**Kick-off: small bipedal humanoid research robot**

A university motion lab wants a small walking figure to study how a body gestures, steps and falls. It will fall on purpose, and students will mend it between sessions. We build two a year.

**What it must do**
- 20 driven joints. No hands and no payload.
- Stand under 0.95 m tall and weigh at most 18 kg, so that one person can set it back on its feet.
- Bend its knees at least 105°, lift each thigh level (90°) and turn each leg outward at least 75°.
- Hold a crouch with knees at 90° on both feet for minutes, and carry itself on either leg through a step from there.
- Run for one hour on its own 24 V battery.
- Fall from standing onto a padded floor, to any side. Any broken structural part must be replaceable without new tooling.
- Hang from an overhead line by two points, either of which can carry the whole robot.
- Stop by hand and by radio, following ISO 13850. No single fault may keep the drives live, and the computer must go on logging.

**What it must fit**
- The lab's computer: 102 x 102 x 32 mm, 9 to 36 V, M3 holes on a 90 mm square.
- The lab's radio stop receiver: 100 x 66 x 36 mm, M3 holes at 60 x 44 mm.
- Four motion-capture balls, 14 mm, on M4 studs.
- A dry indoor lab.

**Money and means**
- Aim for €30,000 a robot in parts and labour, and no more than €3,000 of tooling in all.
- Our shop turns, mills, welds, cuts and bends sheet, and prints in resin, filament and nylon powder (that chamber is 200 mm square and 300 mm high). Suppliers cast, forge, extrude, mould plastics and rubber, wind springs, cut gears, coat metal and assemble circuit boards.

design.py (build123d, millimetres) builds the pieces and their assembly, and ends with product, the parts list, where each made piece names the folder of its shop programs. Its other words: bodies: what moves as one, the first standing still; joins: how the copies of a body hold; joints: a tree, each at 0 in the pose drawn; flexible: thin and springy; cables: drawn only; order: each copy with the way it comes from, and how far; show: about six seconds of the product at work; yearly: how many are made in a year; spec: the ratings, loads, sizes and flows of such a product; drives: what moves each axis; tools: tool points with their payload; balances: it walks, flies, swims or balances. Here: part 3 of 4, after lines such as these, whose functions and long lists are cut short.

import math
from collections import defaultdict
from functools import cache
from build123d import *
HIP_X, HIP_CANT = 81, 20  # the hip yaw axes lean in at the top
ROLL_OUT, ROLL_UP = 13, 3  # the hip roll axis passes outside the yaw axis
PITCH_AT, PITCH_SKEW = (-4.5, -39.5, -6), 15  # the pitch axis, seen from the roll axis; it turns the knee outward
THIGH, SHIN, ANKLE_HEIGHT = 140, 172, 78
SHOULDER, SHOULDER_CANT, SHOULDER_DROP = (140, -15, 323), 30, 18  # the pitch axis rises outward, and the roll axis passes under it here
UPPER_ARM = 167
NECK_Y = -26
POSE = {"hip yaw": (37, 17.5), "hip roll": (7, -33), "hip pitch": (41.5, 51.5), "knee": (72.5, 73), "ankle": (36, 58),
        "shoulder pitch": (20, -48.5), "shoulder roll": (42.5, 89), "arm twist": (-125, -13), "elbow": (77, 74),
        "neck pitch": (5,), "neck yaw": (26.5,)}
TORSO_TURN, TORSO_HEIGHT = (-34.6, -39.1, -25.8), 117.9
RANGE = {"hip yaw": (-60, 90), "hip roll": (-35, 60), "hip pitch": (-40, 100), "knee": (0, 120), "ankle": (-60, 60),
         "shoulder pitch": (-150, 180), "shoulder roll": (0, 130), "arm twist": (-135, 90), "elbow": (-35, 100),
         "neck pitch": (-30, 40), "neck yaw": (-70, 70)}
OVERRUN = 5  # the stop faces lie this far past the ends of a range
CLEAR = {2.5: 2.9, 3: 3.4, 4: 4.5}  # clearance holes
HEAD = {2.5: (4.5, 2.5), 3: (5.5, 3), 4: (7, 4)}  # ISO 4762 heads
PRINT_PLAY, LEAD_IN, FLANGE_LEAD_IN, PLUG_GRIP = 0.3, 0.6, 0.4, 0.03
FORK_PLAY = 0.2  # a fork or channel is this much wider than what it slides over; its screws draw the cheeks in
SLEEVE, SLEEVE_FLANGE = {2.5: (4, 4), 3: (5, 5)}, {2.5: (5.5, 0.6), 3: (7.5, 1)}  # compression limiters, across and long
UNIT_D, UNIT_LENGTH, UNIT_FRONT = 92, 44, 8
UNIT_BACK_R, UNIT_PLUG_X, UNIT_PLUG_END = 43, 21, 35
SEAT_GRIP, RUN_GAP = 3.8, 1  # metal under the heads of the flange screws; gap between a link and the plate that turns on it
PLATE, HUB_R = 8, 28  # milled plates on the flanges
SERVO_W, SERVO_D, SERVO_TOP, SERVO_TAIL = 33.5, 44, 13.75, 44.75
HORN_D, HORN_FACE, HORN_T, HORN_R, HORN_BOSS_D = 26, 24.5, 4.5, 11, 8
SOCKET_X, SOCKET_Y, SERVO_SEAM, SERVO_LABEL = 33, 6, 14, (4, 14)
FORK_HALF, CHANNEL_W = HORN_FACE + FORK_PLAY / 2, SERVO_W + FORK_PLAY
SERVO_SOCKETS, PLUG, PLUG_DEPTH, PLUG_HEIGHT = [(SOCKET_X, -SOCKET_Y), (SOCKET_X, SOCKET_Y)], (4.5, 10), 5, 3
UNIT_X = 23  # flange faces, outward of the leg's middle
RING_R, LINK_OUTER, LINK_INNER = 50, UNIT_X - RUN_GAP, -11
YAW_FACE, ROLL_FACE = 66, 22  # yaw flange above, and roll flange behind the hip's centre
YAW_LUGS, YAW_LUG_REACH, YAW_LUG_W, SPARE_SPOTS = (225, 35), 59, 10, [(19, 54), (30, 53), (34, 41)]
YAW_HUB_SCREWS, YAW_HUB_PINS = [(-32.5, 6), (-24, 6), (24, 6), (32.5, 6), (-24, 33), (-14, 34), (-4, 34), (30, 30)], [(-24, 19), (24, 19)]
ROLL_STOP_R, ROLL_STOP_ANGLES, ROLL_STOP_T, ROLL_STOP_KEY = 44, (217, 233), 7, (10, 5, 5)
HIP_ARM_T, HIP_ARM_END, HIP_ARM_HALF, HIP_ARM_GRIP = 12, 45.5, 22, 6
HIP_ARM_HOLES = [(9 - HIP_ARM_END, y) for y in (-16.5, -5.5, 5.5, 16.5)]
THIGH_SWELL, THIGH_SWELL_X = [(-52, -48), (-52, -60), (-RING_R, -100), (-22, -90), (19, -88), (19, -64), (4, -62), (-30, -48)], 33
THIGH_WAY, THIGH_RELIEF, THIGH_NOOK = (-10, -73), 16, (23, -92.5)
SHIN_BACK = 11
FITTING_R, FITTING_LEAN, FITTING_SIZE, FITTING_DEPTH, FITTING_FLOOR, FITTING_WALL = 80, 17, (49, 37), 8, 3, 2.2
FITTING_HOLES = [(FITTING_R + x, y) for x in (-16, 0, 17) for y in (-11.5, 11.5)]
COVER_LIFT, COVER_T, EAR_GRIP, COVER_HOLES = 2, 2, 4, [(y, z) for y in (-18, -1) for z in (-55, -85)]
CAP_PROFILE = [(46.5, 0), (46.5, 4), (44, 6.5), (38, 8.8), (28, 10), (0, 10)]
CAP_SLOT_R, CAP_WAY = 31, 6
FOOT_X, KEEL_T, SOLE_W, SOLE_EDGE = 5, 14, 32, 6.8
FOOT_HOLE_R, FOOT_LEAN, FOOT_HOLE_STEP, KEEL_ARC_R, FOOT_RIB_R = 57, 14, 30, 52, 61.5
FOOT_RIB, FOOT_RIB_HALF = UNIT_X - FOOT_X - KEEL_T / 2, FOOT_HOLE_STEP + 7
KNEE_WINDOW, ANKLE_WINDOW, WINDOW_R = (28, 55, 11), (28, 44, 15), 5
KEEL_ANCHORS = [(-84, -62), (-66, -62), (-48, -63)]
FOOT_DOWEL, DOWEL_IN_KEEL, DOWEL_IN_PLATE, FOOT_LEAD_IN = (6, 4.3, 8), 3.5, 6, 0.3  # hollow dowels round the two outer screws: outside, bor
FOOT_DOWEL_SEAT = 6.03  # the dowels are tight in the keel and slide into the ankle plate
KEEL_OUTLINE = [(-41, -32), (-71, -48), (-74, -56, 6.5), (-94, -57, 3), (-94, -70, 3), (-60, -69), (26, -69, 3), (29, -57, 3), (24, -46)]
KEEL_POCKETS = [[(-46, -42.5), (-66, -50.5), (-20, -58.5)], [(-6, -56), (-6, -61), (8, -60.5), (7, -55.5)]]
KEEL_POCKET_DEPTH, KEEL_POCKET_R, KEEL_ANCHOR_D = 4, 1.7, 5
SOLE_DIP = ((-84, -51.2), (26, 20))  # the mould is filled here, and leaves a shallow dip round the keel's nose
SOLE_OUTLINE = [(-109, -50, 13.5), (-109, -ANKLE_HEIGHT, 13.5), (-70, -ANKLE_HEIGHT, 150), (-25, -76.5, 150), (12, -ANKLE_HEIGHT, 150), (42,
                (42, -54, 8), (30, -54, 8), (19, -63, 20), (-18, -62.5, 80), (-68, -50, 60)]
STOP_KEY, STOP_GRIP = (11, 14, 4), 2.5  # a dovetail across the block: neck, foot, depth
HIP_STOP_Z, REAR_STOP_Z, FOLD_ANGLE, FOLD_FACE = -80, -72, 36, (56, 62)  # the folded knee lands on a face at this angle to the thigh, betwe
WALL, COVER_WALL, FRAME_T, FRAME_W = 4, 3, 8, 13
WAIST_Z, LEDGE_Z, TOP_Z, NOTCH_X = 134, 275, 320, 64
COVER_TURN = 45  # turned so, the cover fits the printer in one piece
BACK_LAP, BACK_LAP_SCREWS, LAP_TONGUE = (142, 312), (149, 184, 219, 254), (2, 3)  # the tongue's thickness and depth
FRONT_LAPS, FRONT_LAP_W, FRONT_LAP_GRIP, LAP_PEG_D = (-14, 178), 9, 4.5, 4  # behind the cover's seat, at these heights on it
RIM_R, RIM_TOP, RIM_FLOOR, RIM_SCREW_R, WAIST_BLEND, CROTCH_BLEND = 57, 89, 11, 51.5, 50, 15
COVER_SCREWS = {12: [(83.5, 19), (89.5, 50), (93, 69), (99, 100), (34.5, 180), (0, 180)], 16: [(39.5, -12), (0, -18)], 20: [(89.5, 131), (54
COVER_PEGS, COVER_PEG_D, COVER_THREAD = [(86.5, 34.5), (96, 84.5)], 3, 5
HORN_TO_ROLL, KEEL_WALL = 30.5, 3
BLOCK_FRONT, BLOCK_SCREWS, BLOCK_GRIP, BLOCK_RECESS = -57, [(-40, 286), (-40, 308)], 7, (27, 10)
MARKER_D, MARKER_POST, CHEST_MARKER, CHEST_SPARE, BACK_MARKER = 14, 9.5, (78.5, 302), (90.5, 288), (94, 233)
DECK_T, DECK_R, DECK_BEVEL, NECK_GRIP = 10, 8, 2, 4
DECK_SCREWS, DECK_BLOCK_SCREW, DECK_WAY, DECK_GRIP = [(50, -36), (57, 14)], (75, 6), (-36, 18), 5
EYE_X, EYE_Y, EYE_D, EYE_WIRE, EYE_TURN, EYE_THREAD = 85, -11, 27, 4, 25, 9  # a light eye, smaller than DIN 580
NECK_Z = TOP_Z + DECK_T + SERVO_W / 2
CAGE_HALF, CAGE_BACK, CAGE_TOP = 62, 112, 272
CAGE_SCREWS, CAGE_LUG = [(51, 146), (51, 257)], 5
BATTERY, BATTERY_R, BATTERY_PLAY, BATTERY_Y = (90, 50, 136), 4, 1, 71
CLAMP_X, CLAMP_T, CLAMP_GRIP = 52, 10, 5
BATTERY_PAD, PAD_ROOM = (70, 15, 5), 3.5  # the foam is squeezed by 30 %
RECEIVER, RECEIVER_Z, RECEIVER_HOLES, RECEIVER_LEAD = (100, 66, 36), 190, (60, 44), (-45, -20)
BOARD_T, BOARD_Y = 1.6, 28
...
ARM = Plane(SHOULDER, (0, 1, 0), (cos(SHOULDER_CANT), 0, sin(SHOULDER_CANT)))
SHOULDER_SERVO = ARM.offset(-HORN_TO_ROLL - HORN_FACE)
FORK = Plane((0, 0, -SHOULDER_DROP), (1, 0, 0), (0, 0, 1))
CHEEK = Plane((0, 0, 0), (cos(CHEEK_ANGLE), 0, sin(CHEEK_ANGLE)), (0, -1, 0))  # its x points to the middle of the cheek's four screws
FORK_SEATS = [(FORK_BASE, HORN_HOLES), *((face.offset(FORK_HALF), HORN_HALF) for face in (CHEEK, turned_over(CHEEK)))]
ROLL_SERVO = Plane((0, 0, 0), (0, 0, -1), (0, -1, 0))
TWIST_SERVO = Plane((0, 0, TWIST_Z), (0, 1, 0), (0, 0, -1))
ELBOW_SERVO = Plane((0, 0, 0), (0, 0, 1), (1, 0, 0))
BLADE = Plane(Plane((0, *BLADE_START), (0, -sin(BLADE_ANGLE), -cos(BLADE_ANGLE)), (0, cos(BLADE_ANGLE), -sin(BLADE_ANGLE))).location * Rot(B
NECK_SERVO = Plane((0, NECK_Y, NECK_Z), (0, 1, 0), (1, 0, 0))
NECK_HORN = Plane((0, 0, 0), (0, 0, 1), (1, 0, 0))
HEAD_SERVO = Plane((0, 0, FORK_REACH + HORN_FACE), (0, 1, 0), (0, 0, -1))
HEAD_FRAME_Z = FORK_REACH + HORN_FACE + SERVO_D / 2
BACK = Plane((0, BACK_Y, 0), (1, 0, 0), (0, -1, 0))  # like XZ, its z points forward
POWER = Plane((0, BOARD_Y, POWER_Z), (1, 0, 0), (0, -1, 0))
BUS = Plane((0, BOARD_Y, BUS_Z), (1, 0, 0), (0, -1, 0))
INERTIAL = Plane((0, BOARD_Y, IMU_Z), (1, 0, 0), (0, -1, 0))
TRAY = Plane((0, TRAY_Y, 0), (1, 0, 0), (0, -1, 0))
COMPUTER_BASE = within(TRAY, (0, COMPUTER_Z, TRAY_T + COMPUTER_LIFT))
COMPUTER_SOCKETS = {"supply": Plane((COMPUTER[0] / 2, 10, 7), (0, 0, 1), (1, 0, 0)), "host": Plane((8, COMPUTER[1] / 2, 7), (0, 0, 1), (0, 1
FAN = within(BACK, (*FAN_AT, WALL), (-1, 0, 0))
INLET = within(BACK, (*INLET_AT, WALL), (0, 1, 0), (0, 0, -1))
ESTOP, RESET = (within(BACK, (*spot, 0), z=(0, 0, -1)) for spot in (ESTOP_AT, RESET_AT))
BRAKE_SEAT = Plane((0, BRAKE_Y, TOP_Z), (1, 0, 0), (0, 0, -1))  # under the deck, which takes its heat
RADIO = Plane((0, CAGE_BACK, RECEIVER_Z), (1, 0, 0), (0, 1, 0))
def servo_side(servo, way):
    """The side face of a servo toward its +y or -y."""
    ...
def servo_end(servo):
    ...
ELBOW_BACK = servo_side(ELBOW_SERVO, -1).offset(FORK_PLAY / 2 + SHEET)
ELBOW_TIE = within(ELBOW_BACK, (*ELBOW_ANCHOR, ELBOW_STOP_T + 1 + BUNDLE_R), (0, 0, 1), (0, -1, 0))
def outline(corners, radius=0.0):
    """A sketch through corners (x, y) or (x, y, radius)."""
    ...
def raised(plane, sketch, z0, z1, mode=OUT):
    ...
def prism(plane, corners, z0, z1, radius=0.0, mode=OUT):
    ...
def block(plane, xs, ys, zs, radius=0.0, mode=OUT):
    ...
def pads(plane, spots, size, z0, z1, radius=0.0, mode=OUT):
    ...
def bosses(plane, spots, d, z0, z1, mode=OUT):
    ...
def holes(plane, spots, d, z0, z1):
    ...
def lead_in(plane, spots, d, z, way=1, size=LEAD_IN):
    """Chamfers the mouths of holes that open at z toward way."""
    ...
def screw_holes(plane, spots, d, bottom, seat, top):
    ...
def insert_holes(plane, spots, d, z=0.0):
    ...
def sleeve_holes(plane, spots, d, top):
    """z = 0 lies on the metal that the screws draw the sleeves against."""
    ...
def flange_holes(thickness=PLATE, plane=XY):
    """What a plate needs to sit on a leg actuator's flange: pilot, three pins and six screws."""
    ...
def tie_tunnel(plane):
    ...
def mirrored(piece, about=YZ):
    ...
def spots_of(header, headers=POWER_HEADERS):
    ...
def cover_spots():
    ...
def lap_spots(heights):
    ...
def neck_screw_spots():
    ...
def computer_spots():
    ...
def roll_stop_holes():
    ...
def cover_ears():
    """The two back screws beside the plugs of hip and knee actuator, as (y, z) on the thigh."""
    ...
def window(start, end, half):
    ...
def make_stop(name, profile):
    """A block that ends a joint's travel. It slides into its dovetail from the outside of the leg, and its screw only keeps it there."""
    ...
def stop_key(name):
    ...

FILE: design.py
def make_knee_stop():
    return make_stop("Knee stop", [(-8, 0), (37.9, 0), (37.6, 4), (36.5, 7), (-7, 7)])


@cache
def make_ankle_stop_left():
    with BuildPart() as part:
        prism(XY, [(-9, -9, 3), (9, -9, 3), (13, 11, 3), (21, 13), (21, 18), (-9, 18)], 0, 7)
        prism(XZ, [(10, 0), (26, 0), (26, 6.4), (14, 2)], -20, 20, mode=CUT)
        stop_key("Ankle stop")
    return part.part


def make_ankle_stop_right():
    return mirrored(make_ankle_stop_left(), XZ)


def fold_face(angle, along, out):
    """The ends of the face on which the folded knee lands, for a block whose screw stands this far along and out from the knee's axis."""
    return [(along - r * cos(angle), r * sin(angle) - out) for r in FOLD_FACE]


def make_hip_stop():
    near, far = fold_face(FOLD_ANGLE, THIGH + HIP_STOP_Z, THIGH_RELIEF)
    return make_stop("Hip stop", [(-7, 0), (6.5, 0), (8.5, 8), near, far, (-7, 1)])


def make_rear_stop():
    # A ramp on its knee side reaches the hip stop
    near, far = fold_face(180 - RANGE["knee"][1] - OVERRUN - FOLD_ANGLE, -REAR_STOP_Z, SHIN_BACK)
    return make_stop("Rear stop", [(-12, 0), (near[0] + 1, 0), near, far, (7, 11), (-10, 11)])


def make_actuator_cap():
    """z = 0 lies on the actuator's back."""
    top = CAP_PROFILE[-1][1]
    with BuildPart() as part:
        with BuildSketch(XZ):
            with BuildLine():
                Polyline(CAP_PROFILE[-2], CAP_PROFILE[-1], (0, top - 2), (30, top - 2.5), (38, 6), (39, 0), CAP_PROFILE[0], CAP_PROFILE[1])
                Spline(*CAP_PROFILE[1:-1])
            make_face()
        revolve()
        with BuildSketch(XY.offset(top - 0.6)):
            Circle(28)
            Circle(24.5, mode=CUT)
        extrude(amount=1, mode=CUT)
        screw_holes(XY, BACK_HOLES, 2.5, 0, EAR_GRIP, top)
        for turn in range(0, 360, 90):  # slots for cable ties, each pair with a sunk bridge
            spoke = within(XY, x=(cos(turn), sin(turn), 0))
            pads(spoke, [(CAP_SLOT_R, 0)], (3.5, 12.5), 0, top, 1, CUT)
            pads(spoke, [(CAP_SLOT_R - 0.5, 0)], (6, 5.5), top - TIE_BRIDGE + 0.1, top - 0.9)
        block(XY, (UNIT_PLUG_END - 2, 55), (-9, 9), (0, CAP_WAY), mode=CUT)  # the wires leave here
        for x, y in circle_of(4, 1)[1:]:  # vents
            block(within(XY, x=(x, y, 0)), (34, 50), (-8, 8), (0, 2.5), mode=CUT)
    return part.part


def ankle_plate_outline():
    """A fan from the hub to the rib."""
    far = FOOT_RIB_R * cos(FOOT_RIB_HALF), FOOT_RIB_R * sin(FOOT_RIB_HALF)
    near = HUB_R * cos(ANKLE_TANGENT), HUB_R * sin(ANKLE_TANGENT)
    with BuildSketch() as sketch:
        with BuildLine():
            Line(near, far)
            ThreePointArc(far, (FOOT_RIB_R, 0), (far[0], -far[1]))
            Line((far[0], -far[1]), (near[0], -near[1]))
            ThreePointArc((near[0], -near[1]), (-HUB_R, 0), near)
        make_face()
        fillet(sketch.vertices().group_by(Axis.X)[-1], 2)
    return sketch.sketch


def make_ankle_plate():
    with BuildPart() as part:
        raised(XY, ankle_plate_outline(), -FOOT_RIB, PLATE)
        holes(XY, [(0, 0)], 2 * KEEL_ARC_R, -FOOT_RIB, 0)
        raised(XY, window(*ANKLE_WINDOW), 0, PLATE, CUT)
        flange_holes()
        holes(XY, FOOT_HOLES, CLEAR[4], -FOOT_RIB, PLATE)
        holes(XY, FOOT_DOWELS, FOOT_DOWEL_SEAT, -FOOT_RIB, DOWEL_IN_PLATE - FOOT_RIB)
        lead_in(XY, FOOT_DOWELS, FOOT_DOWEL_SEAT, -FOOT_RIB, -1, FOOT_LEAD_IN)
    return part.part


def keel_holes():
    return [(p.Y, p.Z) for p in (ANKLE_FLANGE.from_local_coords((*spot, 0)) for spot in FOOT_HOLES)]


def keel_outline():
    with BuildSketch() as sketch:
        add(outline(KEEL_OUTLINE + [(0, 0)]))
        Circle(KEEL_ARC_R, mode=CUT)
    return sketch.sketch


@cache
def make_foot_keel():
    with BuildPart() as part:
        raised(XY, keel_outline(), -KEEL_T / 2, KEEL_T / 2)
        for pocket in KEEL_POCKETS:
            for way in (-1, 1):
                prism(XY, pocket, way * (KEEL_T / 2 - KEEL_POCKET_DEPTH), way * KEEL_T / 2, KEEL_POCKET_R, CUT)
        holes(XY, keel_holes(), 4, -KEEL_T / 2, KEEL_T / 2)
        for way in (-1, 1):  # dowel seats on both sides, so that one keel serves either foot
            holes(XY, keel_holes()[::2], FOOT_DOWEL[0], way * (KEEL_T / 2 - DOWEL_IN_KEEL), way * KEEL_T / 2)
            lead_in(XY, keel_holes()[::2], FOOT_DOWEL[0], way * KEEL_T / 2, way, FOOT_LEAD_IN)
        holes(XY, KEEL_ANCHORS, KEEL_ANCHOR_D, -KEEL_T / 2, KEEL_T / 2)  # the foam keys into these
    return part.part


@cache
def sole_skin():
    with BuildPart() as part:
        prism(XY, SOLE_OUTLINE, -SOLE_W / 2, SOLE_W / 2)
        fillet(part.edges().group_by(Axis.Z)[0] + part.edges().group_by(Axis.Z)[-1], SOLE_EDGE)
    return part.part


def make_sole():
    with BuildPart() as part:
        add(sole_skin())
        pads(Plane((*SOLE_DIP[0], 0), (1, 0, 0), (0, 1, 0)), [(0, 0)], SOLE_DIP[1], 0, 3, 8, CUT)
        raised(XY, keel_outline(), -KEEL_T / 2, KEEL_T / 2, CUT)
        bosses(XY, KEEL_ANCHORS, KEEL_ANCHOR_D, -KEEL_T / 2, KEEL_T / 2)
    return part.part


# ================================================================ arms
def make_shoulder_fork():
    """y is the shoulder's roll axis; its pitch axis runs along x, above the origin.
    The screws clamp steel sleeves on the horns, and these carry the servos' torque into the nylon as dowels."""
    base, half = -HORN_TO_ROLL, FORK_HALF + SHOULDER_CHEEK
    room = [(base + SHOULDER_BASE, CHEEK_WEB[1]), (CHEEK_WEB[0], FORK_HALF), (half, FORK_HALF)]
    with BuildPart() as part:
        prism(XZ, CHEEK_OUTLINE, -half, half)
        prism(XY, room + [(x, -y) for x, y in reversed(room)], -40, 40, mode=CUT)
        holes(XZ, [(0, 0)], 2 * SERVO_SWING_R, -FORK_HALF, FORK_HALF)
        chamfer([e for e in part.edges().filter_by(GeomType.LINE) if abs(abs(e.center().Y) - FORK_HALF) < 0.01 and abs(e.center().X) < 2 and e.length > 20], LEAD_IN)
        for way in (-1, 1):
            split(bisect_by=Plane((base, way * half, CHEEK_FACET), z_dir=(-2, 3 * way, 3)), keep=Keep.BOTTOM)
        for seat, spots in FORK_SEATS:
            holes(seat, [(0, 0)], HORN_BOSS_D + PRINT_PLAY, 0, SHOULDER_BASE)
            sleeve_holes(seat, spots, 2.5, SHOULDER_BASE)
    return part.part


def truss_holes():
    """As (y, z) on the upper arm."""
    return [(y, -x) for x, y in SERVO_SIDE_HOLES] + [(x, TWIST_Z + y) for x, y in SERVO_SIDE_HOLES]


def truss_outline():
    with BuildSketch() as sketch:
        add(outline(TRUSS_OUTLINE, 4))
        for corners in TRUSS_WINDOWS:
            add(outline(corners, 1.5), mode=CUT)
        with Locations(*truss_holes()):
            Circle(CLEAR[2.5] / 2, mode=CUT)
    return sketch.sketch


def make_truss_plate():
    with BuildPart() as part:
        raised(XY, truss_outline(), 0, TRUSS_T)
    return part.part


def make_shoulder_stop():
    """z = 0 lies on the servo's short end; the lip hangs over its outer side."""
    side = SERVO_W / 2
    with BuildPart() as part:
        prism(XZ, [(5, 0), (side + 0.15, 0), (side + 0.15, -9), (side + 5, -9), (side + 5, 4), (side + 1, 8), (7, 8), (5, 6)], -15, 15)
        screw_holes(XY, SERVO_END_HOLES[2:], 2.5, 0, 4, 8)
    return part.part


def channel(inner, base, tip, width):
    """A U of sheet along y: the base's outer face at z = base, the legs up to tip."""
    outer = inner / 2 + SHEET
    prism(XZ, [(-outer, tip), (-outer, base, 2 * SHEET), (outer, base, 2 * SHEET), (outer, tip), (inner / 2, tip), (inner / 2, base + SHEET, SHEET), (-inner / 2, base + SHEET, SHEET), (-inner / 2, tip)], -width / 2, width / 2)


BRACKET_TAIL = UPPER_ARM + TWIST_Z - HORN_FACE  # from the twist horn to the elbow axis


def bracket_leg_holes():
    return [(y, BRACKET_TAIL - x) for x, y in SERVO_SIDE_HOLES]


def make_elbow_bracket():
    """z = 0 lies on the twist horn; the legs hold the elbow servo by its sides."""
    with BuildPart() as part:
        channel(CHANNEL_W, 0, BRACKET_LEG, BRACKET_W)
        holes(XY, [(0, 0)], HORN_PILOT_D, 0, SHEET)
        holes(XY, [(y, x) for x, y in HORN_FOUR], CLEAR[2.5], 0, SHEET)
        holes(YZ, bracket_leg_holes(), CLEAR[2.5], -SERVO_W, SERVO_W)
    return part.part


def make_elbow_stop():
    """z = 0 lies on the bracket's leg, x runs along the servo. Both cheeks of the fork land on its wings."""
    # The wings run on to the elbow's axis
    (low, high), t, angle, seat = ELBOW_STOP_SPAN, ELBOW_STOP_T, OVERRUN - RANGE["elbow"][0], CHANNEL_W / 2 + SHEET
    landing = [((FORK_W / 2 - (seat + z) * cos(angle)) / sin(angle), z) for z in (-SHEET - 1, t + 1)]
    with BuildPart() as part:
        prism(XY, [*(side := [(low, ELBOW_STOP_HALF, 1), (10, ELBOW_STOP_HALF, 3), (24, BRACKET_W / 2, 10), (high, BRACKET_W / 2, 2)]), *((x, -y, r) for x, y, r in reversed(side))], -SHEET, t)
        block(XY, (BRACKET_TAIL - BRACKET_LEG - 0.2, high), (-BRACKET_W / 2 - 0.2, BRACKET_W / 2 + 0.2), (-SHEET, 0), mode=CUT)
        for way in (-1, 1):
            prism(XZ, [*landing, (low - 5, t + 1), (low - 5, -SHEET - 1)], way * SERVO_D / 2, way * (ELBOW_STOP_HALF + 1), mode=CUT)
        pads(XY, [ELBOW_ANCHOR], (TIE_WIDTH, 8), t, t + 1)
        tie_tunnel(Plane(ELBOW_BACK.location.inverse() * ELBOW_TIE.location))
        screw_holes(XY, SERVO_SIDE_HOLES, 2.5, 0, PRINT_GRIP, t)
    return part.part


def fork_cheek_cuts():
    """What is cut from the cheeks of a hinge fork, as seen along its axis."""
    wide, high, z = FORK_WINDOW
    with BuildSketch() as sketch:
        for way in (-1, 1):
            add(outline([(way * FORK_TIP_W / 2, 0), (way * FORK_W / 2, -3), (way * FORK_W, -3), (way * FORK_W, 0)]))
        Circle(HORN_PILOT_D / 2)
        with Locations(*((y, -x) for x, y in HORN_HALF)):
            Circle(CLEAR[2.5] / 2)
        with Locations((0, -z)):
            RectangleRounded(wide, high, 1)
    return sketch.sketch


def make_hinge_fork():
    """x is the hinge's axis; the base lies toward -z."""
    with BuildPart() as part:
        channel(2 * FORK_HALF, -FORK_REACH, 0, FORK_W)
        raised(YZ, fork_cheek_cuts(), -FORK_REACH, FORK_REACH, CUT)
        holes(XY, [(0, 0)], HORN_PILOT_D, -FORK_REACH, -HORN_R)
        holes(XY.offset(-FORK_REACH), HORN_FOUR, CLEAR[2.5], 0, SHEET)
        holes(XY.offset(-FORK_REACH), FORK_HOLES, CLEAR[3], 0, SHEET)
    return part.part


@cache
def make_forearm_left():
    """A flat blade, bent forward and twisted, that flares into facets at the elbow."""
    along, across, deep = TONGUE
    root, knee, wrist = (outline(section, BLADE_EDGE) for section in FOREARM_SECTIONS)
    cross = Plane(BLADE.origin, -BLADE.y_dir, -BLADE.x_dir)
    with BuildPart() as part:
        loft([XY.offset(-FORK_REACH) * root, cross.offset(-FOREARM_KNEE) * knee, cross * wrist, cross.offset(-BLADE_JOINT) * wrist], ruled=True)
        loft([XY.offset(-FORK_REACH - 11) * outline(FOREARM_ROOM[0]), cross.offset(-FOREARM_KNEE) * outline(FOREARM_ROOM[1])], ruled=True, mode=CUT)
        bosses(XY, [(0, 0)], HORN_BOSS_D, -FORK_REACH, 1.5 - FORK_REACH)
        holes(XY, [(0, 0)], 5, -FORK_REACH - 13, -HORN_R)
        holes(XZ, [FOREARM_VENT], 3, -20, 0)  # lets the powder out
        insert_holes(XY, FORK_HOLES, 3, -FORK_REACH)
        block(BLADE, (BLADE_JOINT - along - 0.5, BLADE_JOINT + 1), (-across / 2 - 0.15, across / 2 + 0.15), (-deep / 2 - 0.15, deep / 2 + 0.15), mode=CUT)
        screw_holes(BLADE, BLADE_SCREWS, 3, 0, BLADE_T / 2 - 3.5, BLADE_T)
        holes(BLADE, BLADE_SCREWS, 4, -BLADE_T, 0)
    return part.part


def make_forearm_right():
    return mirrored(make_forearm_left())


def make_forearm_tip():
    along, across, deep = TONGUE
    centre = BLADE_LENGTH - BLADE_W / 2
    with BuildPart() as part:
        block(XY, (BLADE_JOINT, centre), (-BLADE_W / 2, BLADE_W / 2), (-BLADE_T / 2, BLADE_T / 2))
        bosses(XY, [(centre, 0)], BLADE_W, -BLADE_T / 2, BLADE_T / 2)
        fillet([e for e in part.edges() if abs(e.center().Z) > BLADE_T / 2 - 0.1 and e.center().X > BLADE_JOINT + 1], BLADE_EDGE)
        prism(XY, [(BLADE_JOINT, -across / 2), (BLADE_JOINT, across / 2), (BLADE_JOINT - along, across / 2, 2), (BLADE_JOINT - along, -across / 2, 2)], -deep / 2, deep / 2)
        holes(XY, BLADE_SCREWS, CLEAR[3], -deep, deep)
    return part.part


# ================================================================ head
def head_skin(inset):
    (z0, z1), (x0, x1) = HEAD_Z, HEAD_HALF
    low = z0 - (1 if inset else 0)
    with BuildPart() as part:
        prism(XZ, [(x0 - inset, low), (x1 - inset, z1 - inset, HEAD_CORNER - inset), (inset - x1, z1 - inset, HEAD_CORNER - inset), (inset - x0, low)], -100, 100)
        prism(YZ, [(HEAD_FRONT[0] + inset, z0 - 1), (HEAD_FRONT[1] + inset, z1 + 1), (HEAD_BACK[1] - inset, z1 + 1), (HEAD_BACK[0] - inset, z0 - 1)], -100, 100, mode=Mode.INTERSECT)
        if not inset:
            fillet([e for e in part.edges() if e.center().Z > z0 + 1 and not -20 < e.center().Y < 60], 2)
    return part.part


def make_head_shell():
    lean = (HEAD_FRONT[1] - HEAD_FRONT[0]) / (HEAD_Z[1] - HEAD_Z[0] + 2)
    face = Plane((0, HEAD_FRONT[0] + lean * (VISOR_Z - HEAD_Z[0] + 1), VISOR_Z), (1, 0, 0), (0, -1, lean))
    y, z = HEAD_SCREW
    with BuildPart() as room:
        add(head_skin(HEAD_WALL))
        for side in (1, -1):  # pads for the frame
            block(XY, (side * HEAD_PAD_X, side * 80), (y - 8, y + 8), (z - 7, z + 25), mode=CUT)
    with BuildSketch() as visor:
        RectangleRounded(*VISOR, 3)
        RectangleRounded(VISOR[0] - 3, VISOR[1] - 3, 1.5, mode=CUT)
    with BuildPart() as part:
        add(head_skin(0))
        add(room.part, mode=CUT)
        raised(face, visor.sketch, -1, 1, CUT)
        screw_holes(YZ, [HEAD_SCREW], 3, HEAD_PAD_X - 1, HEAD_PAD_X + 3, 80)
        screw_holes(turned_over(YZ), [(y, -z)], 3, HEAD_PAD_X - 1, HEAD_PAD_X + 3, 80)
    return part.part

def make_head_frame():
    # A bridge from the yaw servo's back to the sides of the shell, with ribs that bear under the crown ahead of and behind its screws
    y, z = HEAD_SCREW
    low, top, roof = HEAD_FRAME_Z, HEAD_FRAME_Z + HEAD_FRAME_T, HEAD_Z[1] - HEAD_WALL
    back = turned_over(HEAD_SERVO, -SERVO_D / 2)
    arch = [(56, top), (HEAD_PAD_X - 3, z + 16), (HEAD_PAD_X, z + 7), (HEAD_PAD_X, z - 6), (HEAD_PAD_X - 8, z - 6), (HEAD_PAD_X - 8, z + 12), (50, low)]
    with BuildPart() as part:
        prism(XZ, [*arch, (-50, low), *((-a, b) for a, b in reversed(arch[:-1]))], -y - 7, -y + 7)
        block(XY, (-24, 24), (HEAD_RIB_FRONT, SERVO_TAIL + 5), (low, top), 1)
        block(XY, (-9, 9), (SERVO_TAIL + 2, SERVO_TAIL + 2 + TIE_BRIDGE), (HEAD_TIE.origin.Z - 6, low))
        tie_tunnel(HEAD_TIE)
        for side in (1, -1):
            block(XY, (side * 21, side * 24), (HEAD_RIB_FRONT + 1, SERVO_TAIL + 2), (top, roof))
            block(XY, (side * (SERVO_W / 2 + 0.15), side * 20), (y, SERVO_TAIL), (low - 5, low))
        holes(back, SERVO_CORNERS, CLEAR[2.5], 0, HEAD_FRAME_T)
        pads(back, [(SOCKET_X - 2, 0)], (13, 24), 0, HEAD_FRAME_T, 1, CUT)
        insert_holes(YZ, [HEAD_SCREW], 3, HEAD_PAD_X)
        insert_holes(turned_over(YZ), [(y, -z)], 3, HEAD_PAD_X)
    return part.part


# ================================================================ putting it together
PLACES, BODIES = defaultdict(list), defaultdict(list)
JOINTS, JOINS, DRIVES, ORDER, CABLES = [], [], [], [], []
LEG_DRIVE = {"rated": 12, "peak": 34, "speed": 1146, "brake": False}
SERVO_DRIVE = {"rated": 1.3, "peak": 4.8, "speed": 401, "brake": False}


def numbers(vector, digits=4):
    return [round(v, digits) for v in vector]


class Link:
    """One rigid body. Places are given as on the left side, and mirrored for a link of the right side."""

    def __init__(self, name, frame, side=1):
        self.name, self.frame, self.side = name, frame, side
        self.hand = {1: "left", -1: "right"}[side]

    def on(self, side):
        return Link(self.name, self.frame, side)

    def hinge(self, joint, name, seat, axis, sense):
        """The next link, on a hinge about one of the seat's axes."""
        prefix = self.hand + " " if len(POSE[joint]) == 2 else ""
        angle, rest = POSE[joint][0 if self.side > 0 else -1], self.frame * seat
        way = Vector(*(sense * (k == "XYZ".index(axis)) for k in range(3)))
        child = Link(prefix + name, rest * Rot(*(way * angle)), self.side)
        child.joint = prefix + joint
        JOINTS.append({"name": child.joint, "type": "hinge", "on": self.name, "moves": child.name, "at": numbers(rest.position),
                       "axis": numbers((rest * Pos(way)).position - rest.position, 7), "range": [end - angle for end in RANGE[joint]]})
        return child

    def flip(self, v):
        return Vector(self.side * v[0], v[1], v[2])

    def point(self, p):
        return (self.frame * Pos(self.flip(tuple(p)))).position

    def way(self, v):
        return self.point(v) - self.frame.position

    def own(self, piece, plane=XY):
        """Places a copy without mirroring its place."""
        PLACES[piece].append(self.frame * plane.location)
        BODIES[self.name].append(copy := f"{piece}-{len(PLACES[piece])}")
        return copy

    def put(self, piece, plane):
        return self.own(piece, Plane(*(self.flip(tuple(v)) for v in (plane.origin, plane.x_dir, plane.z_dir))))

    def step(self, copies, way, travel=60):
        return {"put": copies, "from": numbers(self.way(way), 7), "travel": travel}

    def fit(self, piece, plane, spots=((0, 0),), z=0.0, travel=60):
        """Copies that go in against the plane's z."""
        return self.step([self.put(piece, within(plane, (x, y, z))) for x, y in spots], plane.z_dir, travel)

    def pressed(self, piece, host, plane, spots=((0, 0),), z=0.0, how="press", travel=20):
        step = self.fit(piece, plane, spots, z, travel)
        JOINS.extend([copy, host, how] for copy in step["put"])
        return step

    def inserts(self, d, host, plane, spots=((0, 0),), z=0.0):
        # They are melted in, and their knurls hold them
        return self.pressed(f"Insert M{d}", host, plane, spots, z)

    def grommet(self, host, plane, spot, z=0.0):
        return self.pressed("Grommet", host, plane, [spot], z, "snap", 10)

    def tie(self, host, plane):
        return {"put": self.pressed("Cable tie", host, plane, how="tie")["put"], "in_place": "tied"}

    def saddle(self, seat, plane):
        mount = self.fit("Tie saddle", seat, travel=15)
        return [mount, self.fit("Button screw M3x8", seat, z=TIE_TAB, travel=15), self.tie(mount["put"][0], plane)]

    def splice(self, host, seat):
        # It comes with the harness, and is bonded down with a dab of hot-melt so that it cannot flap
        return self.pressed("Splice", host, seat, how="glue", travel=8)


def group(name, steps):
    ORDER.append({"group": name, "steps": steps})
    return ["@" + name]


def actuator(holder, seat, turner, flange, covered=()):
    """A leg actuator with its plugs, ready on the bench; the screws named in covered go in later, through a cover."""
    case, output = holder.put("Actuator case", seat), turner.put("Actuator output", flange)
    DRIVES.append({"joint": max(holder, turner, key=depth).joint, "by": [case, output], **LEG_DRIVE})
    back = turned_over(seat, -UNIT_LENGTH)
    # The plugs are crimped to the harness, go in with it and hold by friction; the back screws come with the unit
    free = [(x, -y) for k, (x, y) in enumerate(BACK_HOLES) if k not in covered]
    return group(case.lower(), [
        {"put": [case, output]},
        *([holder.fit("Bright screw M2.5x8", back, free, -HEAD[2.5][1])] if free else []),
        holder.pressed("Power plug", case, within(back, (UNIT_PLUG_X + 2, 0, 2.7), (0, 0, 1), (1, 0, 0)), travel=30),
        holder.pressed("Signal plug", case, back, [(UNIT_PLUG_X, -11), (UNIT_PLUG_X, 11)]),
        holder.pressed("Service plug", case, back, [(-UNIT_PLUG_X, 0)])])


def depth(link):
    return next((k for k, joint in enumerate(JOINTS) if joint["moves"] == link.name), -1)


def seated(link, host, unit, seat):
    return [link.pressed("Sleeve", host, seat, CASE_HOLES, -UNIT_FRONT, travel=60), link.step(unit, -seat.z_dir, 80), link.fit("Button screw M3x12", seat, CASE_HOLES, SLEEVE[3][1] - UNIT_FRONT)]


def capped(link, seat):
    back = turned_over(seat, -UNIT_LENGTH)
    return [link.fit("Actuator cap", back), link.fit("Bright screw M2.5x12", back, BACK_HOLES, EAR_GRIP)]


def flange_screws(link, flange):
    return link.fit("Screw M4x10", flange, FLANGE_HOLES, SEAT_GRIP)


def servo(holder, seat, turner, horn, plugs=2, idler=False):
    case, output = holder.put("Servo case", seat), turner.put("Servo horn", horn)
    DRIVES.append({"joint": max(holder, turner, key=depth).joint, "by": [case, output], **SERVO_DRIVE})
    return group(case.lower(), [
        {"put": [case, output]},
        holder.fit("Bright screw M2.5x8", seat, SERVO_CORNERS, SERVO_D / 2 - 2),
        holder.pressed("Lead plug", case, turned_over(seat, -SERVO_D / 2), SERVO_SOCKETS[:plugs]),
        *([turner.fit("Idler", turned_over(horn))] if idler else [])])


def cheek_screws(link, screw, horn, grip):
    return [link.fit(screw, face, HORN_HALF, FORK_HALF + grip) for face in (horn, turned_over(horn))]


def stops(link, host, seats):
    return [step for piece, plane in seats for step in
            (link.inserts(3, host, plane, z=-STOP_KEY[2]), link.step([link.put(piece + " " + link.hand if piece == "Ankle stop" else piece, plane)], (1, 0, 0)),
             link.fit("Screw M3x12", plane, z=STOP_GRIP))]


def marker(link, plane):
    return [link.fit("Marker post", plane, travel=25), link.fit("Marker ball", plane, z=MARKER_POST + 6, travel=25)]


torso = Link("torso", Pos(0, 0, TORSO_HEIGHT) * Rot(*TORSO_TURN))
SHELL = {s: torso.own("Torso shell " + torso.on(s).hand) for s in (1, -1)}
LEGS, ARMS = {}, {}
for s in (1, -1):
    yaw = torso.on(s).hinge("hip yaw", "yaw bracket", Pos(s * HIP_X, 0, 0) * Rot(0, -s * HIP_CANT, 0), "Z", s)
    hip = yaw.hinge("hip roll", "hip", Pos(s * ROLL_OUT, 0, ROLL_UP) * Rot(0, s * HIP_CANT, 0), "Y", -s)
    thigh = hip.hinge("hip pitch", "thigh", Pos(s * PITCH_AT[0], *PITCH_AT[1:]) * Rot(0, 0, s * PITCH_SKEW), "X", -1)
    shin = thigh.hinge("knee", "shin", Pos(0, 0, -THIGH), "X", 1)
    LEGS[s] = (yaw, hip, thigh, shin, shin.hinge("ankle", "foot", Pos(0, 0, -SHIN), "X", 1))
    shoulder = torso.on(s).hinge("shoulder pitch", "shoulder", Pos(s * SHOULDER[0], *SHOULDER[1:]) * Rot(0, -s * SHOULDER_CANT, 0), "X", -1)
    upper = shoulder.hinge("shoulder roll", "upper arm", FORK.location * Rot(0, s * SHOULDER_CANT, 0), "Y", -s)
    lower = upper.hinge("arm twist", "elbow housing", Pos(0, 0, -UPPER_ARM), "Z", s)
    ARMS[s] = (shoulder, upper, lower, lower.hinge("elbow", "forearm", Pos(0, 0, 0), "X", -1))
neck = torso.hinge("neck pitch", "neck", Pos(0, NECK_Y, NECK_Z), "X", 1)
head = neck.hinge("neck yaw", "head", Pos(0, 0, 0), "Z", 1)


def board(piece, plane, headers):
    plate = torso.put(piece, plane)
    return group(piece.lower(), [{"put": [plate]}, *(torso.pressed(kind, plate, plane, spots, BOARD_T, "solder") for kind in HEADERS if (spots := spots_of(kind, headers)))])


def in_shell(d, plane, spots):
    return [torso.inserts(d, half, plane, [spot for spot in spots if (spot[0] > 0) == (side > 0)]) for side, half in SHELL.items()]


def button(body, cap, seat, top, travel):
    """A push button, whose cap slides in its body."""
    moving = Link(cap.lower(), torso.frame)
    JOINTS.append({"name": body.lower(), "type": "slide", "on": torso.name, "moves": moving.name, "at": numbers(torso.point(seat.offset(top).origin)),
                   "axis": numbers(torso.way(-seat.z_dir), 7), "range": [0, travel]})
    return torso.step([torso.put(body, seat), moving.put(cap, seat)], seat.z_dir, 30)


def build_trunk():
    """The torso with all that is inside it, the pelvis, the shoulders, the deck and the back pack."""
    sides, up, ahead = (torso, torso.on(-1)), (0, 0, 1), (0, -1, 0)
    rear, rim = turned_over(BACK), turned_over(HIP, RIM_TOP)
    cage_spots = [(x, -z) for x, z in paired(CAGE_SCREWS)]
    back_laps, front_laps = lap_spots(-z for z in BACK_LAP_SCREWS), lap_spots(FRONT_LAPS)
    power = board("Power board", POWER, POWER_HEADERS)
    bus = board("Bus board", BUS, BUS_HEADERS)
    inertial = torso.put("Inertial unit", INERTIAL)
    saddle = torso.own("Pelvis")
    pelvis = [{"put": [saddle]}]
    for side in sides:
        pelvis += seated(side, saddle, actuator(side, YAW_UNIT, LEGS[side.side][0], YAW_FLANGE), YAW_UNIT)
        pelvis.append(side.splice(DRIVES[-1]["by"][0], YAW_SPLICE))
    pelvis = group("pelvis", pelvis)
    blocks = []
    for side in sides:
        unit = servo(side, SHOULDER_SERVO, ARMS[side.side][0], YZ.offset(-HORN_TO_ROLL - HORN_FACE))
        body = side.own("Shoulder block " + side.hand)
        blocks += [side.step(group(side.hand + " shoulder block", [
            {"put": [body]}, side.inserts(4, body, XZ, [CHEST_MARKER], -BLOCK_FRONT), side.inserts(3, body, XZ, [CHEST_SPARE], -BLOCK_FRONT),
            side.inserts(4, body, XY, [DECK_BLOCK_SCREW], TOP_Z), side.step(unit, ARM.z_dir, 80),
            side.fit("Screw M2.5x6", turned_over(SHOULDER_SERVO, -SERVO_D / 2), SERVO_CORNERS, PRINT_GRIP)]), ARM.z_dir, 100),
            side.fit("Screw M3x12", YZ, BLOCK_SCREWS, NOTCH_X + BLOCK_GRIP)]
    unit = servo(torso, NECK_SERVO, neck, NECK_HORN, idler=True)
    plate = torso.own("Deck", XY.offset(TOP_Z))
    deck = group("deck", [
        {"put": [plate]}, torso.grommet(plate, XY, DECK_WAY, TOP_Z + DECK_T), torso.tie(plate, DECK_TIE), torso.step(unit, up),
        torso.fit("Screw M2.5x8", turned_over(XY, TOP_Z + DECK_T), [(x, -y) for x, y in neck_screw_spots()], NECK_GRIP),
        torso.fit("Brake resistor", BRAKE_SEAT), torso.fit("Screw M3x8", BRAKE_SEAT, BRAKE_HOLES, BRAKE_FOOT)])
    cage = torso.own("Battery cage")
    pack = group("back pack", [
        {"put": [cage]}, torso.inserts(3, cage, XY, paired([(CLAMP_X, BATTERY_Y)]), CAGE_TOP),
        *(step for side in sides for step in (side.inserts(4, cage, YZ, [BACK_MARKER], CAGE_HALF), side.tie(cage, ARM_TIE))),
        torso.fit("Receiver", RADIO), torso.fit("Screw M3x8", turned_over(RADIO), corners_of(*RECEIVER_HOLES), WALL, 100)])
    bar, foam = (torso.put(piece, within(XY, (0, BATTERY_Y, CAGE_TOP + z))) for piece, z in (("Battery clamp", 0), ("Battery pad", PAD_ROOM)))
    JOINS.append([foam, bar, "glue"])
    clamp = group("battery clamp", [{"put": [bar]}, torso.step([foam], (0, 0, -1))])
    # The fan's rotor turns inside its own unit, and is no axis of the robot
    fan, socket = [torso.put(piece, FAN) for piece in ("Fan frame", "Fan rotor")], torso.put("Battery socket", INLET)
    return [
        {"put": [SHELL[-1]]}, torso.inserts(3, SHELL[-1], rear, back_laps, -WALL), torso.inserts(3, SHELL[-1], SEAM, front_laps, -FRAME_T), torso.step([SHELL[1]], (1, 0, 0)),
        torso.fit("Button screw M3x8", rear, back_laps), torso.fit("Screw M3x10", SEAM, front_laps, FRONT_LAP_GRIP - FRAME_T),
        *in_shell(3, SEAM, cover_spots()), *in_shell(4, XY.offset(TOP_Z), paired(DECK_SCREWS)), *in_shell(4, rear, cage_spots),
        *in_shell(3, POWER, POWER_HOLES), *in_shell(3, BUS, BUS_HOLES), torso.inserts(3, SHELL[-1], INERTIAL, IMU_HOLES), *in_shell(4, TRAY.offset(-MOUNT[1]), paired(TRAY_MOUNTS)),
        *(step for side in sides for step in (side.inserts(4, SHELL[side.side], rim, RIM_HOLES), side.inserts(3, SHELL[side.side], YZ, BLOCK_SCREWS, NOTCH_X))),
        *(torso.grommet(SHELL[1 if x > 0 else -1], rear, (x, -z)) for x, z in (*paired([ARM_WAY]), STOP_WAY)),
        torso.step(fan, ahead, 20), torso.fit("Screw M3x20", turned_over(FAN), corners_of(*FAN_HOLES), WALL), torso.fit("Lock nut", FAN, corners_of(*FAN_HOLES), FAN_T, 10),
        button("Stop button", "Stop head", ESTOP, ESTOP_RISE, ESTOP_TRAVEL),
        *({"put": [torso.put(piece, seat)], "path": [numbers(torso.way(v)) for v in ((0, -40, 0), (20, 0, 0), (0, -110, 0))]}
          for piece, seat in (("Stop nut", ESTOP.offset(BUTTON_PANEL - ESTOP_WALL)), ("Stop contacts", ESTOP))),
        button("Reset button", "Reset cap", RESET, RESET_HEAD_H, RESET_TRAVEL), torso.step([torso.put("Reset nut", RESET.offset(BUTTON_PANEL - WALL))], ahead, 22),
        torso.step([socket], ahead, 20), torso.fit("Button screw M3x8", INLET, INLET_HOLES, WALL),
        {"put": power, "path": [numbers(torso.way(v)) for v in ((0, -15, 0), (0, 0, 16), (0, -130, 0))]}, torso.fit("Button screw M3x6", POWER, POWER_HOLES, BOARD_T, 150),
        {"put": bus, "path": [numbers(torso.way(v)) for v in ((0, -30, 0), (0, 0, -35), (0, -120, 0))]}, torso.fit("Button screw M3x6", BUS, BUS_HOLES, BOARD_T, 150),
        torso.step([inertial], ahead, 150), torso.fit("Screw M3x8", INERTIAL, IMU_HOLES, 3, 150), torso.pressed("Lead plug", inertial, INERTIAL, z=IMU[2]),
        torso.step(pelvis, (0, 0, -1), 100), *(side.fit("Screw M4x20", rim, RIM_HOLES, 12) for side in sides), *(side.tie(saddle, TAIL_TIE) for side in sides),
        *blocks,
        torso.step(deck, up), torso.fit("Screw M4x12", XY, paired([*DECK_SCREWS, DECK_BLOCK_SCREW]), TOP_Z + DECK_GRIP),
        torso.step(pack, (0, 1, 0), 100), torso.fit("Screw M4x12", rear, cage_spots, CAGE_LUG, 100),
        torso.fit("Battery", XY, [(0, BATTERY_Y)], CAGE_TOP, 220), torso.step(clamp, up),
        torso.fit("Screw M3x10", XY, paired([(CLAMP_X, BATTERY_Y)]), CAGE_TOP + CLAMP_GRIP), torso.pressed("Battery plug", socket, INLET, z=WALL)]

def build_leg(yaw, hip, thigh, shin, foot):
    out = (1, 0, 0)
    unit = actuator(yaw, ROLL_UNIT, hip, ROLL_FLANGE, range(8))
    top = XY.offset(YAW_FACE - PLATE)
    body, hub, cap = yaw.own("Yaw bracket " + yaw.hand), yaw.own("Yaw hub " + yaw.hand, top), capped(yaw, ROLL_UNIT)
    lid = cap[0]["put"][0]
    pinned = group(yaw.hand + " yaw hub", [{"put": [hub]}, yaw.pressed("Hub pin", hub, turned_over(top), [(x, -y) for x, y in YAW_HUB_PINS], 1 - PLATE)])
    bracket = group(yaw.name, [
        {"put": [body]}, yaw.inserts(3, body, turned_over(YZ), [(y, -z) for y, z in SPARE_SPOTS], RING_R - ROLL_OUT), yaw.inserts(3, body, ROLL_STOP, roll_stop_holes()),
        yaw.inserts(4, body, top, YAW_HUB_SCREWS), yaw.step(pinned, (0, 0, 1)), yaw.fit("Screw M4x12", top, YAW_HUB_SCREWS, SEAT_GRIP),
        *seated(yaw, body, unit, ROLL_UNIT), *cap, yaw.pressed("Leg coupler", lid, COUPLER_SEAT, how="glue"), yaw.splice(lid, ROLL_SPLICE),
        yaw.tie(lid, LOOP_TIE), yaw.tie(lid, CAP_TIE), yaw.fit("Roll stop", ROLL_STOP), yaw.fit("Screw M3x8", ROLL_STOP, roll_stop_holes(), ROLL_STOP_T - HEAD[3][1])])
    keel, sole = (foot.own(piece, YZ.offset(foot.side * FOOT_X)) for piece in ("Foot keel", "Sole"))
    JOINS.append([sole, keel, "overmould"])  # the sole is foamed round the keel, not pushed on
    runner = group(foot.name, [{"put": [keel]}, foot.step([sole], (0, 0, -1)), foot.pressed("Foot dowel", keel, ANKLE_FLANGE, FOOT_DOWELS, -FOOT_RIB - DOWEL_IN_KEEL),
                               foot.fit("Ankle plate", ANKLE_FLANGE), foot.fit("Screw M4x30", ANKLE_FLANGE, FOOT_HOLES, PLATE)])
    unit = actuator(shin, ANKLE_UNIT, foot, ANKLE_FLANGE, range(8))
    body = shin.own("Shin " + shin.hand)
    lower_leg = group(shin.name, [
        {"put": [body]}, *stops(shin, body, SHIN_STOPS), shin.fit("Knee plate", KNEE_FLANGE), shin.fit("Shin fitting", FITTING),
        shin.fit("Screw M3x35", FITTING, FITTING_HOLES, FITTING_FLOOR), *seated(shin, body, unit, ANKLE_UNIT), *capped(shin, ANKLE_UNIT),
        shin.inserts(3, body, SHIN_SADDLE), *shin.saddle(SHIN_SADDLE, SHIN_TIE), foot.step(runner, out), flange_screws(foot, ANKLE_FLANGE)])
    units = actuator(thigh, HIP_UNIT, hip, PITCH_FLANGE, (0, 7)), actuator(thigh, KNEE_UNIT, shin, KNEE_FLANGE, (0, 7))
    body = thigh.own("Thigh " + thigh.hand)
    leg = group(thigh.name, [
        {"put": [body]}, *stops(thigh, body, THIGH_STOPS), thigh.grommet(body, YZ, THIGH_WAY, THIGH_SWELL_X), thigh.tie(body, THIGH_TIE), thigh.tie(body, PITCH_TIE),
        thigh.step(thigh.splice(body, THIGH_SPLICE)["put"], THIGH_SPLICE.x_dir, 40),
        *seated(thigh, body, units[0], HIP_UNIT), *seated(thigh, body, units[1], KNEE_UNIT),
        thigh.step([thigh.own("Cable cover " + thigh.hand)], (-1, 0, 0)),
        thigh.fit("Bright screw M2.5x12", turned_over(YZ), [(y, -z) for y, z in cover_ears()], UNIT_LENGTH - UNIT_X + EAR_GRIP),
        shin.step(lower_leg, out, 80), flange_screws(shin, KNEE_FLANGE)])
    return [yaw.step(bracket, (0, 0, -1), 100), flange_screws(yaw, YAW_FLANGE),
            hip.fit("Roll plate " + hip.hand, ROLL_FLANGE, travel=100), flange_screws(hip, ROLL_FLANGE),
            hip.step([hip.put("Hip arm", PITCH_FLANGE)], PITCH_FLANGE.x_dir, 100), hip.fit("Screw M4x12", turned_over(PITCH_FLANGE, HIP_ARM_T), HIP_ARM_HOLES, HIP_ARM_GRIP, 30),
            {"put": leg, "path": [numbers(thigh.way(v)) for v in ((-5, 0, 0), (0, -60, -120))]}, flange_screws(hip, PITCH_FLANGE), *hip.saddle(HIP_SADDLE, HIP_TIE)]


def build_arm(shoulder, upper, lower, forearm):
    roll_horn, elbow_horn = Plane(FORK.location * CHEEK.location), Plane((0, 0, 0), (0, 0, -1), (1, 0, 0))
    bracket = Plane((0, 0, BRACKET_TAIL), (0, 1, 0), (0, 0, -1))
    body = forearm.own("Forearm " + forearm.hand)
    blade = group(forearm.name, [
        {"put": [body]}, forearm.inserts(3, body, XY, FORK_HOLES, -FORK_REACH), forearm.inserts(3, body, turned_over(BLADE), BLADE_SCREWS, BLADE_T / 2),
        forearm.step([forearm.put("Forearm tip", BLADE)], BLADE.x_dir), forearm.fit("Screw M3x12", BLADE, BLADE_SCREWS, BLADE_T / 2 - 3.5),
        forearm.step([forearm.own("Hinge fork")], (0, 0, 1)), forearm.fit("Button screw M3x6", XY, FORK_HOLES, SHEET - FORK_REACH)])
    roll = servo(upper, ROLL_SERVO, shoulder, roll_horn, idler=True)
    twist = servo(upper, TWIST_SERVO, lower, bracket.offset(-HORN_FACE))
    elbow = servo(lower, ELBOW_SERVO, forearm, elbow_horn, 1, True)
    outer, inner = (upper.own("Truss plate", YZ.offset(way * upper.side * (SERVO_W + TRUSS_T) / 2 - TRUSS_T / 2)) for way in (1, -1))
    truss, bumper = SERVO_W / 2 + TRUSS_T, lower.fit("Elbow stop", ELBOW_BACK)
    arm = group(upper.name, [
        {"put": [outer]}, upper.step(roll, (-1, 0, 0)), upper.step(twist, (-1, 0, 0)), upper.fit("Button screw M2.5x8", YZ, truss_holes(), truss),
        upper.step([inner], (-1, 0, 0)), upper.fit("Button screw M2.5x8", turned_over(YZ), [(y, -z) for y, z in truss_holes()], truss),
        upper.tie(outer, TRUSS_TIES[0]), upper.tie(inner, TRUSS_TIES[1]),
        upper.fit("Shoulder stop", servo_end(ROLL_SERVO)), upper.fit("Screw M2.5x8", servo_end(ROLL_SERVO), SERVO_END_HOLES[2:], 4),
        lower.fit("Elbow bracket", bracket), lower.fit("Button screw M2.5x6", bracket, [(y, x) for x, y in HORN_FOUR], SHEET),
        lower.step(elbow, (0, 0, -1), 80), lower.fit("Button screw M2.5x6", servo_side(ELBOW_SERVO, 1), SERVO_SIDE_HOLES, FORK_PLAY / 2 + SHEET),
        bumper, lower.fit("Screw M2.5x8", ELBOW_BACK, SERVO_SIDE_HOLES, PRINT_GRIP), lower.tie(bumper["put"][0], ELBOW_TIE),
        forearm.step(blade, (0, 0, -1)), *cheek_screws(forearm, "Button screw M2.5x6", elbow_horn, SHEET)])
    fork, grip = shoulder.put("Shoulder fork", FORK), SLEEVE[2.5][1]
    sleeved = group(shoulder.name, [{"put": [fork]}, *(shoulder.pressed("Horn sleeve", fork, Plane(FORK.location * seat.location), spots, travel=40) for seat, spots in FORK_SEATS)])
    return [shoulder.step(sleeved, (1, 0, 0)), shoulder.fit("Button screw M2.5x8", YZ, HORN_HOLES, grip - HORN_TO_ROLL),
            shoulder.step(arm, -CHEEK.x_dir, 80), *cheek_screws(shoulder, "Button screw M2.5x8", roll_horn, grip)]


def build_head():
    fork, up = turned_over(XY), (0, 0, 1)
    unit = servo(head, HEAD_SERVO, neck, HEAD_SERVO, 1)
    frame = head.own("Head frame")
    sides = (head, head.on(-1))
    inner = group("neck", [
        {"put": [frame]}, *(side.inserts(3, frame, YZ, [HEAD_SCREW], HEAD_PAD_X) for side in sides), head.tie(frame, HEAD_TIE), head.step(unit, (0, 0, -1)),
        head.fit("Screw M2.5x8", turned_over(HEAD_SERVO, -SERVO_D / 2), SERVO_CORNERS, HEAD_FRAME_T),
        neck.fit("Hinge fork", fork), neck.fit("Button screw M2.5x6", fork, HORN_FOUR, SHEET - FORK_REACH)])
    return [neck.step(inner, up), *cheek_screws(neck, "Button screw M2.5x6", NECK_HORN, SHEET), lifting_eyes(), head.step([head.own("Head shell")], up, 100),
            *(side.fit("Screw M3x8", YZ, [HEAD_SCREW], HEAD_PAD_X + 3) for side in sides)]


def close_up():
    """The computer goes in when every lead is plugged into the boards behind it; then the cover and the markers."""
    ahead, computer = (0, -1, 0), torso.put("Computer", COMPUTER_BASE)
    tray = group("tray", [
        {"put": [torso.put("Electronics tray", TRAY)]}, torso.step([computer], ahead),
        torso.fit("Screw M3x12", turned_over(TRAY), [(x, -z) for x, z in computer_spots()]),
        *(torso.pressed("Lead plug", computer, Plane(COMPUTER_BASE.location * face.location)) for face in COMPUTER_SOCKETS.values())])
    mounts = [{"put": [torso.put(piece, within(TRAY, (x, z, -MOUNT[1]))) for piece in ("Mount foot", "Mount rubber", "Mount cap")],
               "path": [numbers(torso.way(v)) for v in ((0, -15, 0), (-x / 5, -100, 0))]} for x, z in paired(TRAY_MOUNTS)]
    return [*mounts, torso.step(tray, ahead, 120), torso.fit("Screw M4x8", TRAY, paired(TRAY_MOUNTS), TRAY_GRIP, 120),
            torso.step([torso.own("Chest cover", XY.rotated((0, 0, -COVER_TURN)))], SEAM.z_dir),
            *(torso.fit(f"Screw M3x{length}", SEAM, paired(spots), length - COVER_THREAD) for length, spots in COVER_SCREWS.items()),
            *(step for s in (1, -1) for plane in (within(XZ, (*CHEST_MARKER, -BLOCK_FRONT)), within(YZ, (*BACK_MARKER, CAGE_HALF))) for step in marker(torso.on(s), plane))]


def lifting_eyes():
    return torso.step([torso.put("Lifting eye", Plane((s * EYE_X, EYE_Y, TOP_Z + DECK_T), (cos(EYE_TURN), sin(EYE_TURN), 0))) for s in (1, -1)], (0, 0, 1), 14)


# The harnesses are laid before their ties and covers go on; cables have no step of their own
ORDER.extend([*build_trunk(), *build_leg(*LEGS[1]), *build_leg(*LEGS[-1]), *build_head(), *build_arm(*ARMS[1]), *build_arm(*ARMS[-1]), *close_up()])

# ================================================================ wiring
# Battery, 24 V (18 to 25.2), 50 A sustained, 80 A for a second, with its own 60 A fuse: two 6 mm2 leads and a 110 A plug in the torso's back, which is
#   pulled to make the robot dead. From that socket two more leads run to the 85 A terminals of the power board. There it divides:
#   drive rail, 24 V, 79 A peak: through two banks of MOSFETs in series. Either bank cuts all 20 drives while the computer stays on.
#     The stop has two channels, each through its own contact of the stop button and of the radio receiver to its own force-guided relay and its own bank.
#     A switches 12 V and B the return, so a short between them drops both. The relays pull in only on a fresh press of the reset button, and only if both
#     had dropped. The bus board has a watchdog line in series with each relay; it reads both channels and the rail behind each bank, and starts nothing if they disagree.
#     No drive has a brake. Braking current returns to the battery through the MOSFETs, shut off or not. What the battery cannot take, a chopper burns in the
#       resistor under the deck: on at 26.5 V, off at 25.7 V, 56 A or 1480 W for the tenth of a second of a landing; 20 A fuse, XT60 plug with pins and sockets changed over, 2 mm2 wire
#     each leg, 15 A sustained, 30 A for a second, to which the controller holds it: 20 A fuse, XT60 plug, red and black ETFE wire of 2 mm2 to the crimped splices
#       at yaw and roll, and of 1.3 mm2 on through the leg coupler to the splice in the thigh. Each actuator has its own 1.3 mm2 tails, one to each cup of its XT30 plug
#     each of the ten servos, 1.8 A peak: its own 2 A self-resetting fuse, its own two poles of a 3 A plug and its own twisted pair of 0.33 mm2 from the
#       power board to its first socket. Only the bus goes on from its second socket
#   computer with its cooler, 24 V, 1.1 A: 2 A self-resetting fuse, 3 A plugs
#   logic rail, 24 V, 0.3 A, 0.5 A self-resetting fuse, 2 A plugs: the radio stop receiver (2 W), the stop circuit's 12 V step-down and the bus board,
#     whose step-down gives 5 V, 0.5 A for its own chips, the inertial unit and the fan that draws the warm air out of the torso.
# Every actuator and servo has its driver and encoder inside. The bus board has seven RS-485 pairs: one for each arm, one for the neck and, since a leg actuator has only
# three addresses, two white ones for each leg (yaw and roll; pitch, knee and ankle). It reaches the computer by USB and the inertial unit by a serial lead.
# A pair or a lead of several cores is drawn as one cable
WIRE_D, TAIL_D, PAIR_D, LEAD_D, SLEEVE_D, BATTERY_LEAD_D, FAN_LEAD_D = 2.3, 2, 1.6, 2.2, 5.4, 5, 1
TRUNK, TAILS = ([(d, "#c8201e plastic", (1.2, 0)), (d, "black plastic", (-1.2, 0))] for d in (WIRE_D, TAIL_D))
LEG_BUSES = [(PAIR_D, "white plastic", (0, 1.6)), (PAIR_D, "white plastic", (0, -1.6))]
BUTTON_LEADS = [(FAN_LEAD_D, "black plastic", place) for place in ((0.55, 0.55), (-0.55, 0.55), (0.55, -0.55), (-0.55, -0.55))]
BATTERY_LEADS = [(BATTERY_LEAD_D, "#c8201e plastic", (3, 0)), (BATTERY_LEAD_D, "black plastic", (-3, 0))]
SERVO_LANES, BUS_LANE = [(1.1, 1.1), (1.1, -1.1), (-1.1, -1.1)], (-1.1, 1.1)  # where the supply pairs and the bus pair lie in an arm's bundle
FAN_LEADS = [(FAN_LEAD_D, "#c8201e plastic", (0.55, 0)), (FAN_LEAD_D, "black plastic", (-0.55, 0))]

# The ways of the harness, as points on the links
WAYS = {
    "bus to hip": [(39, 4, 215), (45, -8, 180), (49, -10, 140), (45, -32, 126), (43, -51, 121)],
    "bus to leg": [(27, 2, 215), (27, -8, 165), (21, -16, 130), (12, -14, 108), (6, 4, 99)],
    "to yaw splice": [(52, -12, 162), (44, -16, 136), (26, -35, 118), (12, -32, 100)],
    "to yaw": [(12, -35, 98), (22, -55, 107), (38, -49, 108)],
    "from yaw": [(35, -48, 112), (25, -48, 110), (11, -15, 102)],
    "to tail": [(5, 20, 95), (4, 34, 81), (5, 34, 64)],
    "left hip loop": [(0, 47, 27), (-22, 68, 2), (-29, 82, -38), (-6, 78, -66)],
    "right hip loop": [(5, 50, 28), (9, 88, 10), (19, 116, -28), (38, 108, -57)],
    "at left roll": [(-35, 92, -32), (-32, 80, -11)],
    "at right roll": [(-31, 95, -41), (-33, 78, -11)],
    "bus to roll": [(-9, 84, -4), (-8, 85, -24), (0, 81, -46), (6, 72, -52)],
    "to roll plug": [(-6, 84, -40), (-2, 82, -53), (11, 69, -48)],
    "roll loop": [(79, 62, 31)],
    "on hip": [(51, 15, 21), (46, 10, 15)],
    "pitch loop": [(56, -19, -25)],
    "into thigh": [(34, -11, -71)],
    "bus past splice": [(12, -10, -68), (-8, -9, -65), (-20, -6, -55)],
    "to pitch": [(-14, -9, -66)],
    "to knee": [(-15, -13, -78), (-23, -15, -91)],
    "hip to knee": [(-22, -10, -55), (-21, -15, -72), (-22, -16, -88)],
    "from knee": [(-21, -13, -86), (-18, -3, -81)],
    "round thigh": [(-12, 23, -87), (7, 24, -92), (21, 23, -93), (38, 9, -100), (38, -4, -126), (34, 8, -148)],
    "round shin": [(36, -2, -35), (35, 9, -56), (31, 11, -79), (22, 19, -91), (-5, 21, -92), (-18, 7, -92), (-20, -12, -101)],
    "to ankle": [(-30, -35, -125), (-27, -38, -138)],
    "supply to shoulder": [(39, 2, 238), (46, 4, 272)],
    "bus to shoulder": [(42, 8, 272)],
    "supply to arm": [(50, 3, 230), (58, 6, 252)],
    "from shoulder": [(70, 28, 256), (71, 41, 255)],
    "behind shoulder": [(71, 68, 272), (69, 68, 298), (72, 90, 306), (81, 92, 272)],
    "left shoulder loop": [(98, 69, 251), (128, 54, 246), (151, 22, 242)],
    "right shoulder loop": [(108, 84, 250), (150, 78, 268)],
    "at arm": [(-30, 32, -67)],
    "to roll": [(-23, 26, -41), (-20, 32, -38)],
    "to twist": [(6, 37, -44)],
    "supply to twist": [(-5, 40, -44)],
    "past twist": [(-1, 42, -35), (10, 33, -37)],
    "from twist": [(4, 35, -50), (15, 25, -36), (23, 18, -47)],
    "along arm": [(24, 33, -78), (24, 28, -104)],
    "left twist loop": [(25, 10, -114), (24, -18, -106), (21, -46, -114), (16, -47, -138), (16, -31, -146)],
    "right twist loop": [(26, 38, -118), (40, 44, -132), (30, 30, -144)],
    "to elbow": [(-24, 24, 24), (-35, 10, 31)],
    "supply to neck": [(-52, 0, 212), (-50, 4, 250)],
    "to neck": [(-38, 8, 290), (-33, 19, 318), (-37, 20, 329)],
    "over deck": [(-39, 7, 340)],
    "neck loop": [(-40, -28, 340), (-46, -32, 360), (-53, -16, 377), (-57, 12, 374), (-29, 38, 373)],
    "in head": [(-5, 61, 41)],
    "to yaw servo": [(1, 53, 84), (5, 43, 93)],
    "battery plug": [(-1, 93, 294), (14, 91, 297)],
    "battery plus": [(31, -5, 274), (14, -15, 235)],
    "battery minus": [(16, 0, 277), (-5, -14, 233)],
    "radio": [(-49, 94, 210), (-50, 62, 208), (-48, 41, 207), (-57, 32, 199), (-66, 29, 193), (-70, 12, 186), (-50, -3, 186), (-30, -8, 168), (-22, -3, 141)],
    "button": [(-78, -9, 202), (-62, -14, 191), (-44, -12, 170), (-43, -2, 140)],
    "reset": [(47, 4, 296), (42, -8, 270), (31, -8, 215), (24, -12, 170), (21, -2, 140)],
    "brake plus": [(36, -8, 295), (40, -13, 250), (41, -13, 200), (38, -11, 165)],
    "brake return": [(-32, -8, 297), (-15, -19, 285), (18, -21, 277), (36, -14, 250), (38, -13, 200), (42, -11, 167)],
    "logic": [(-3, -2, 142), (-17, -8, 195), (-17, -2, 228)],
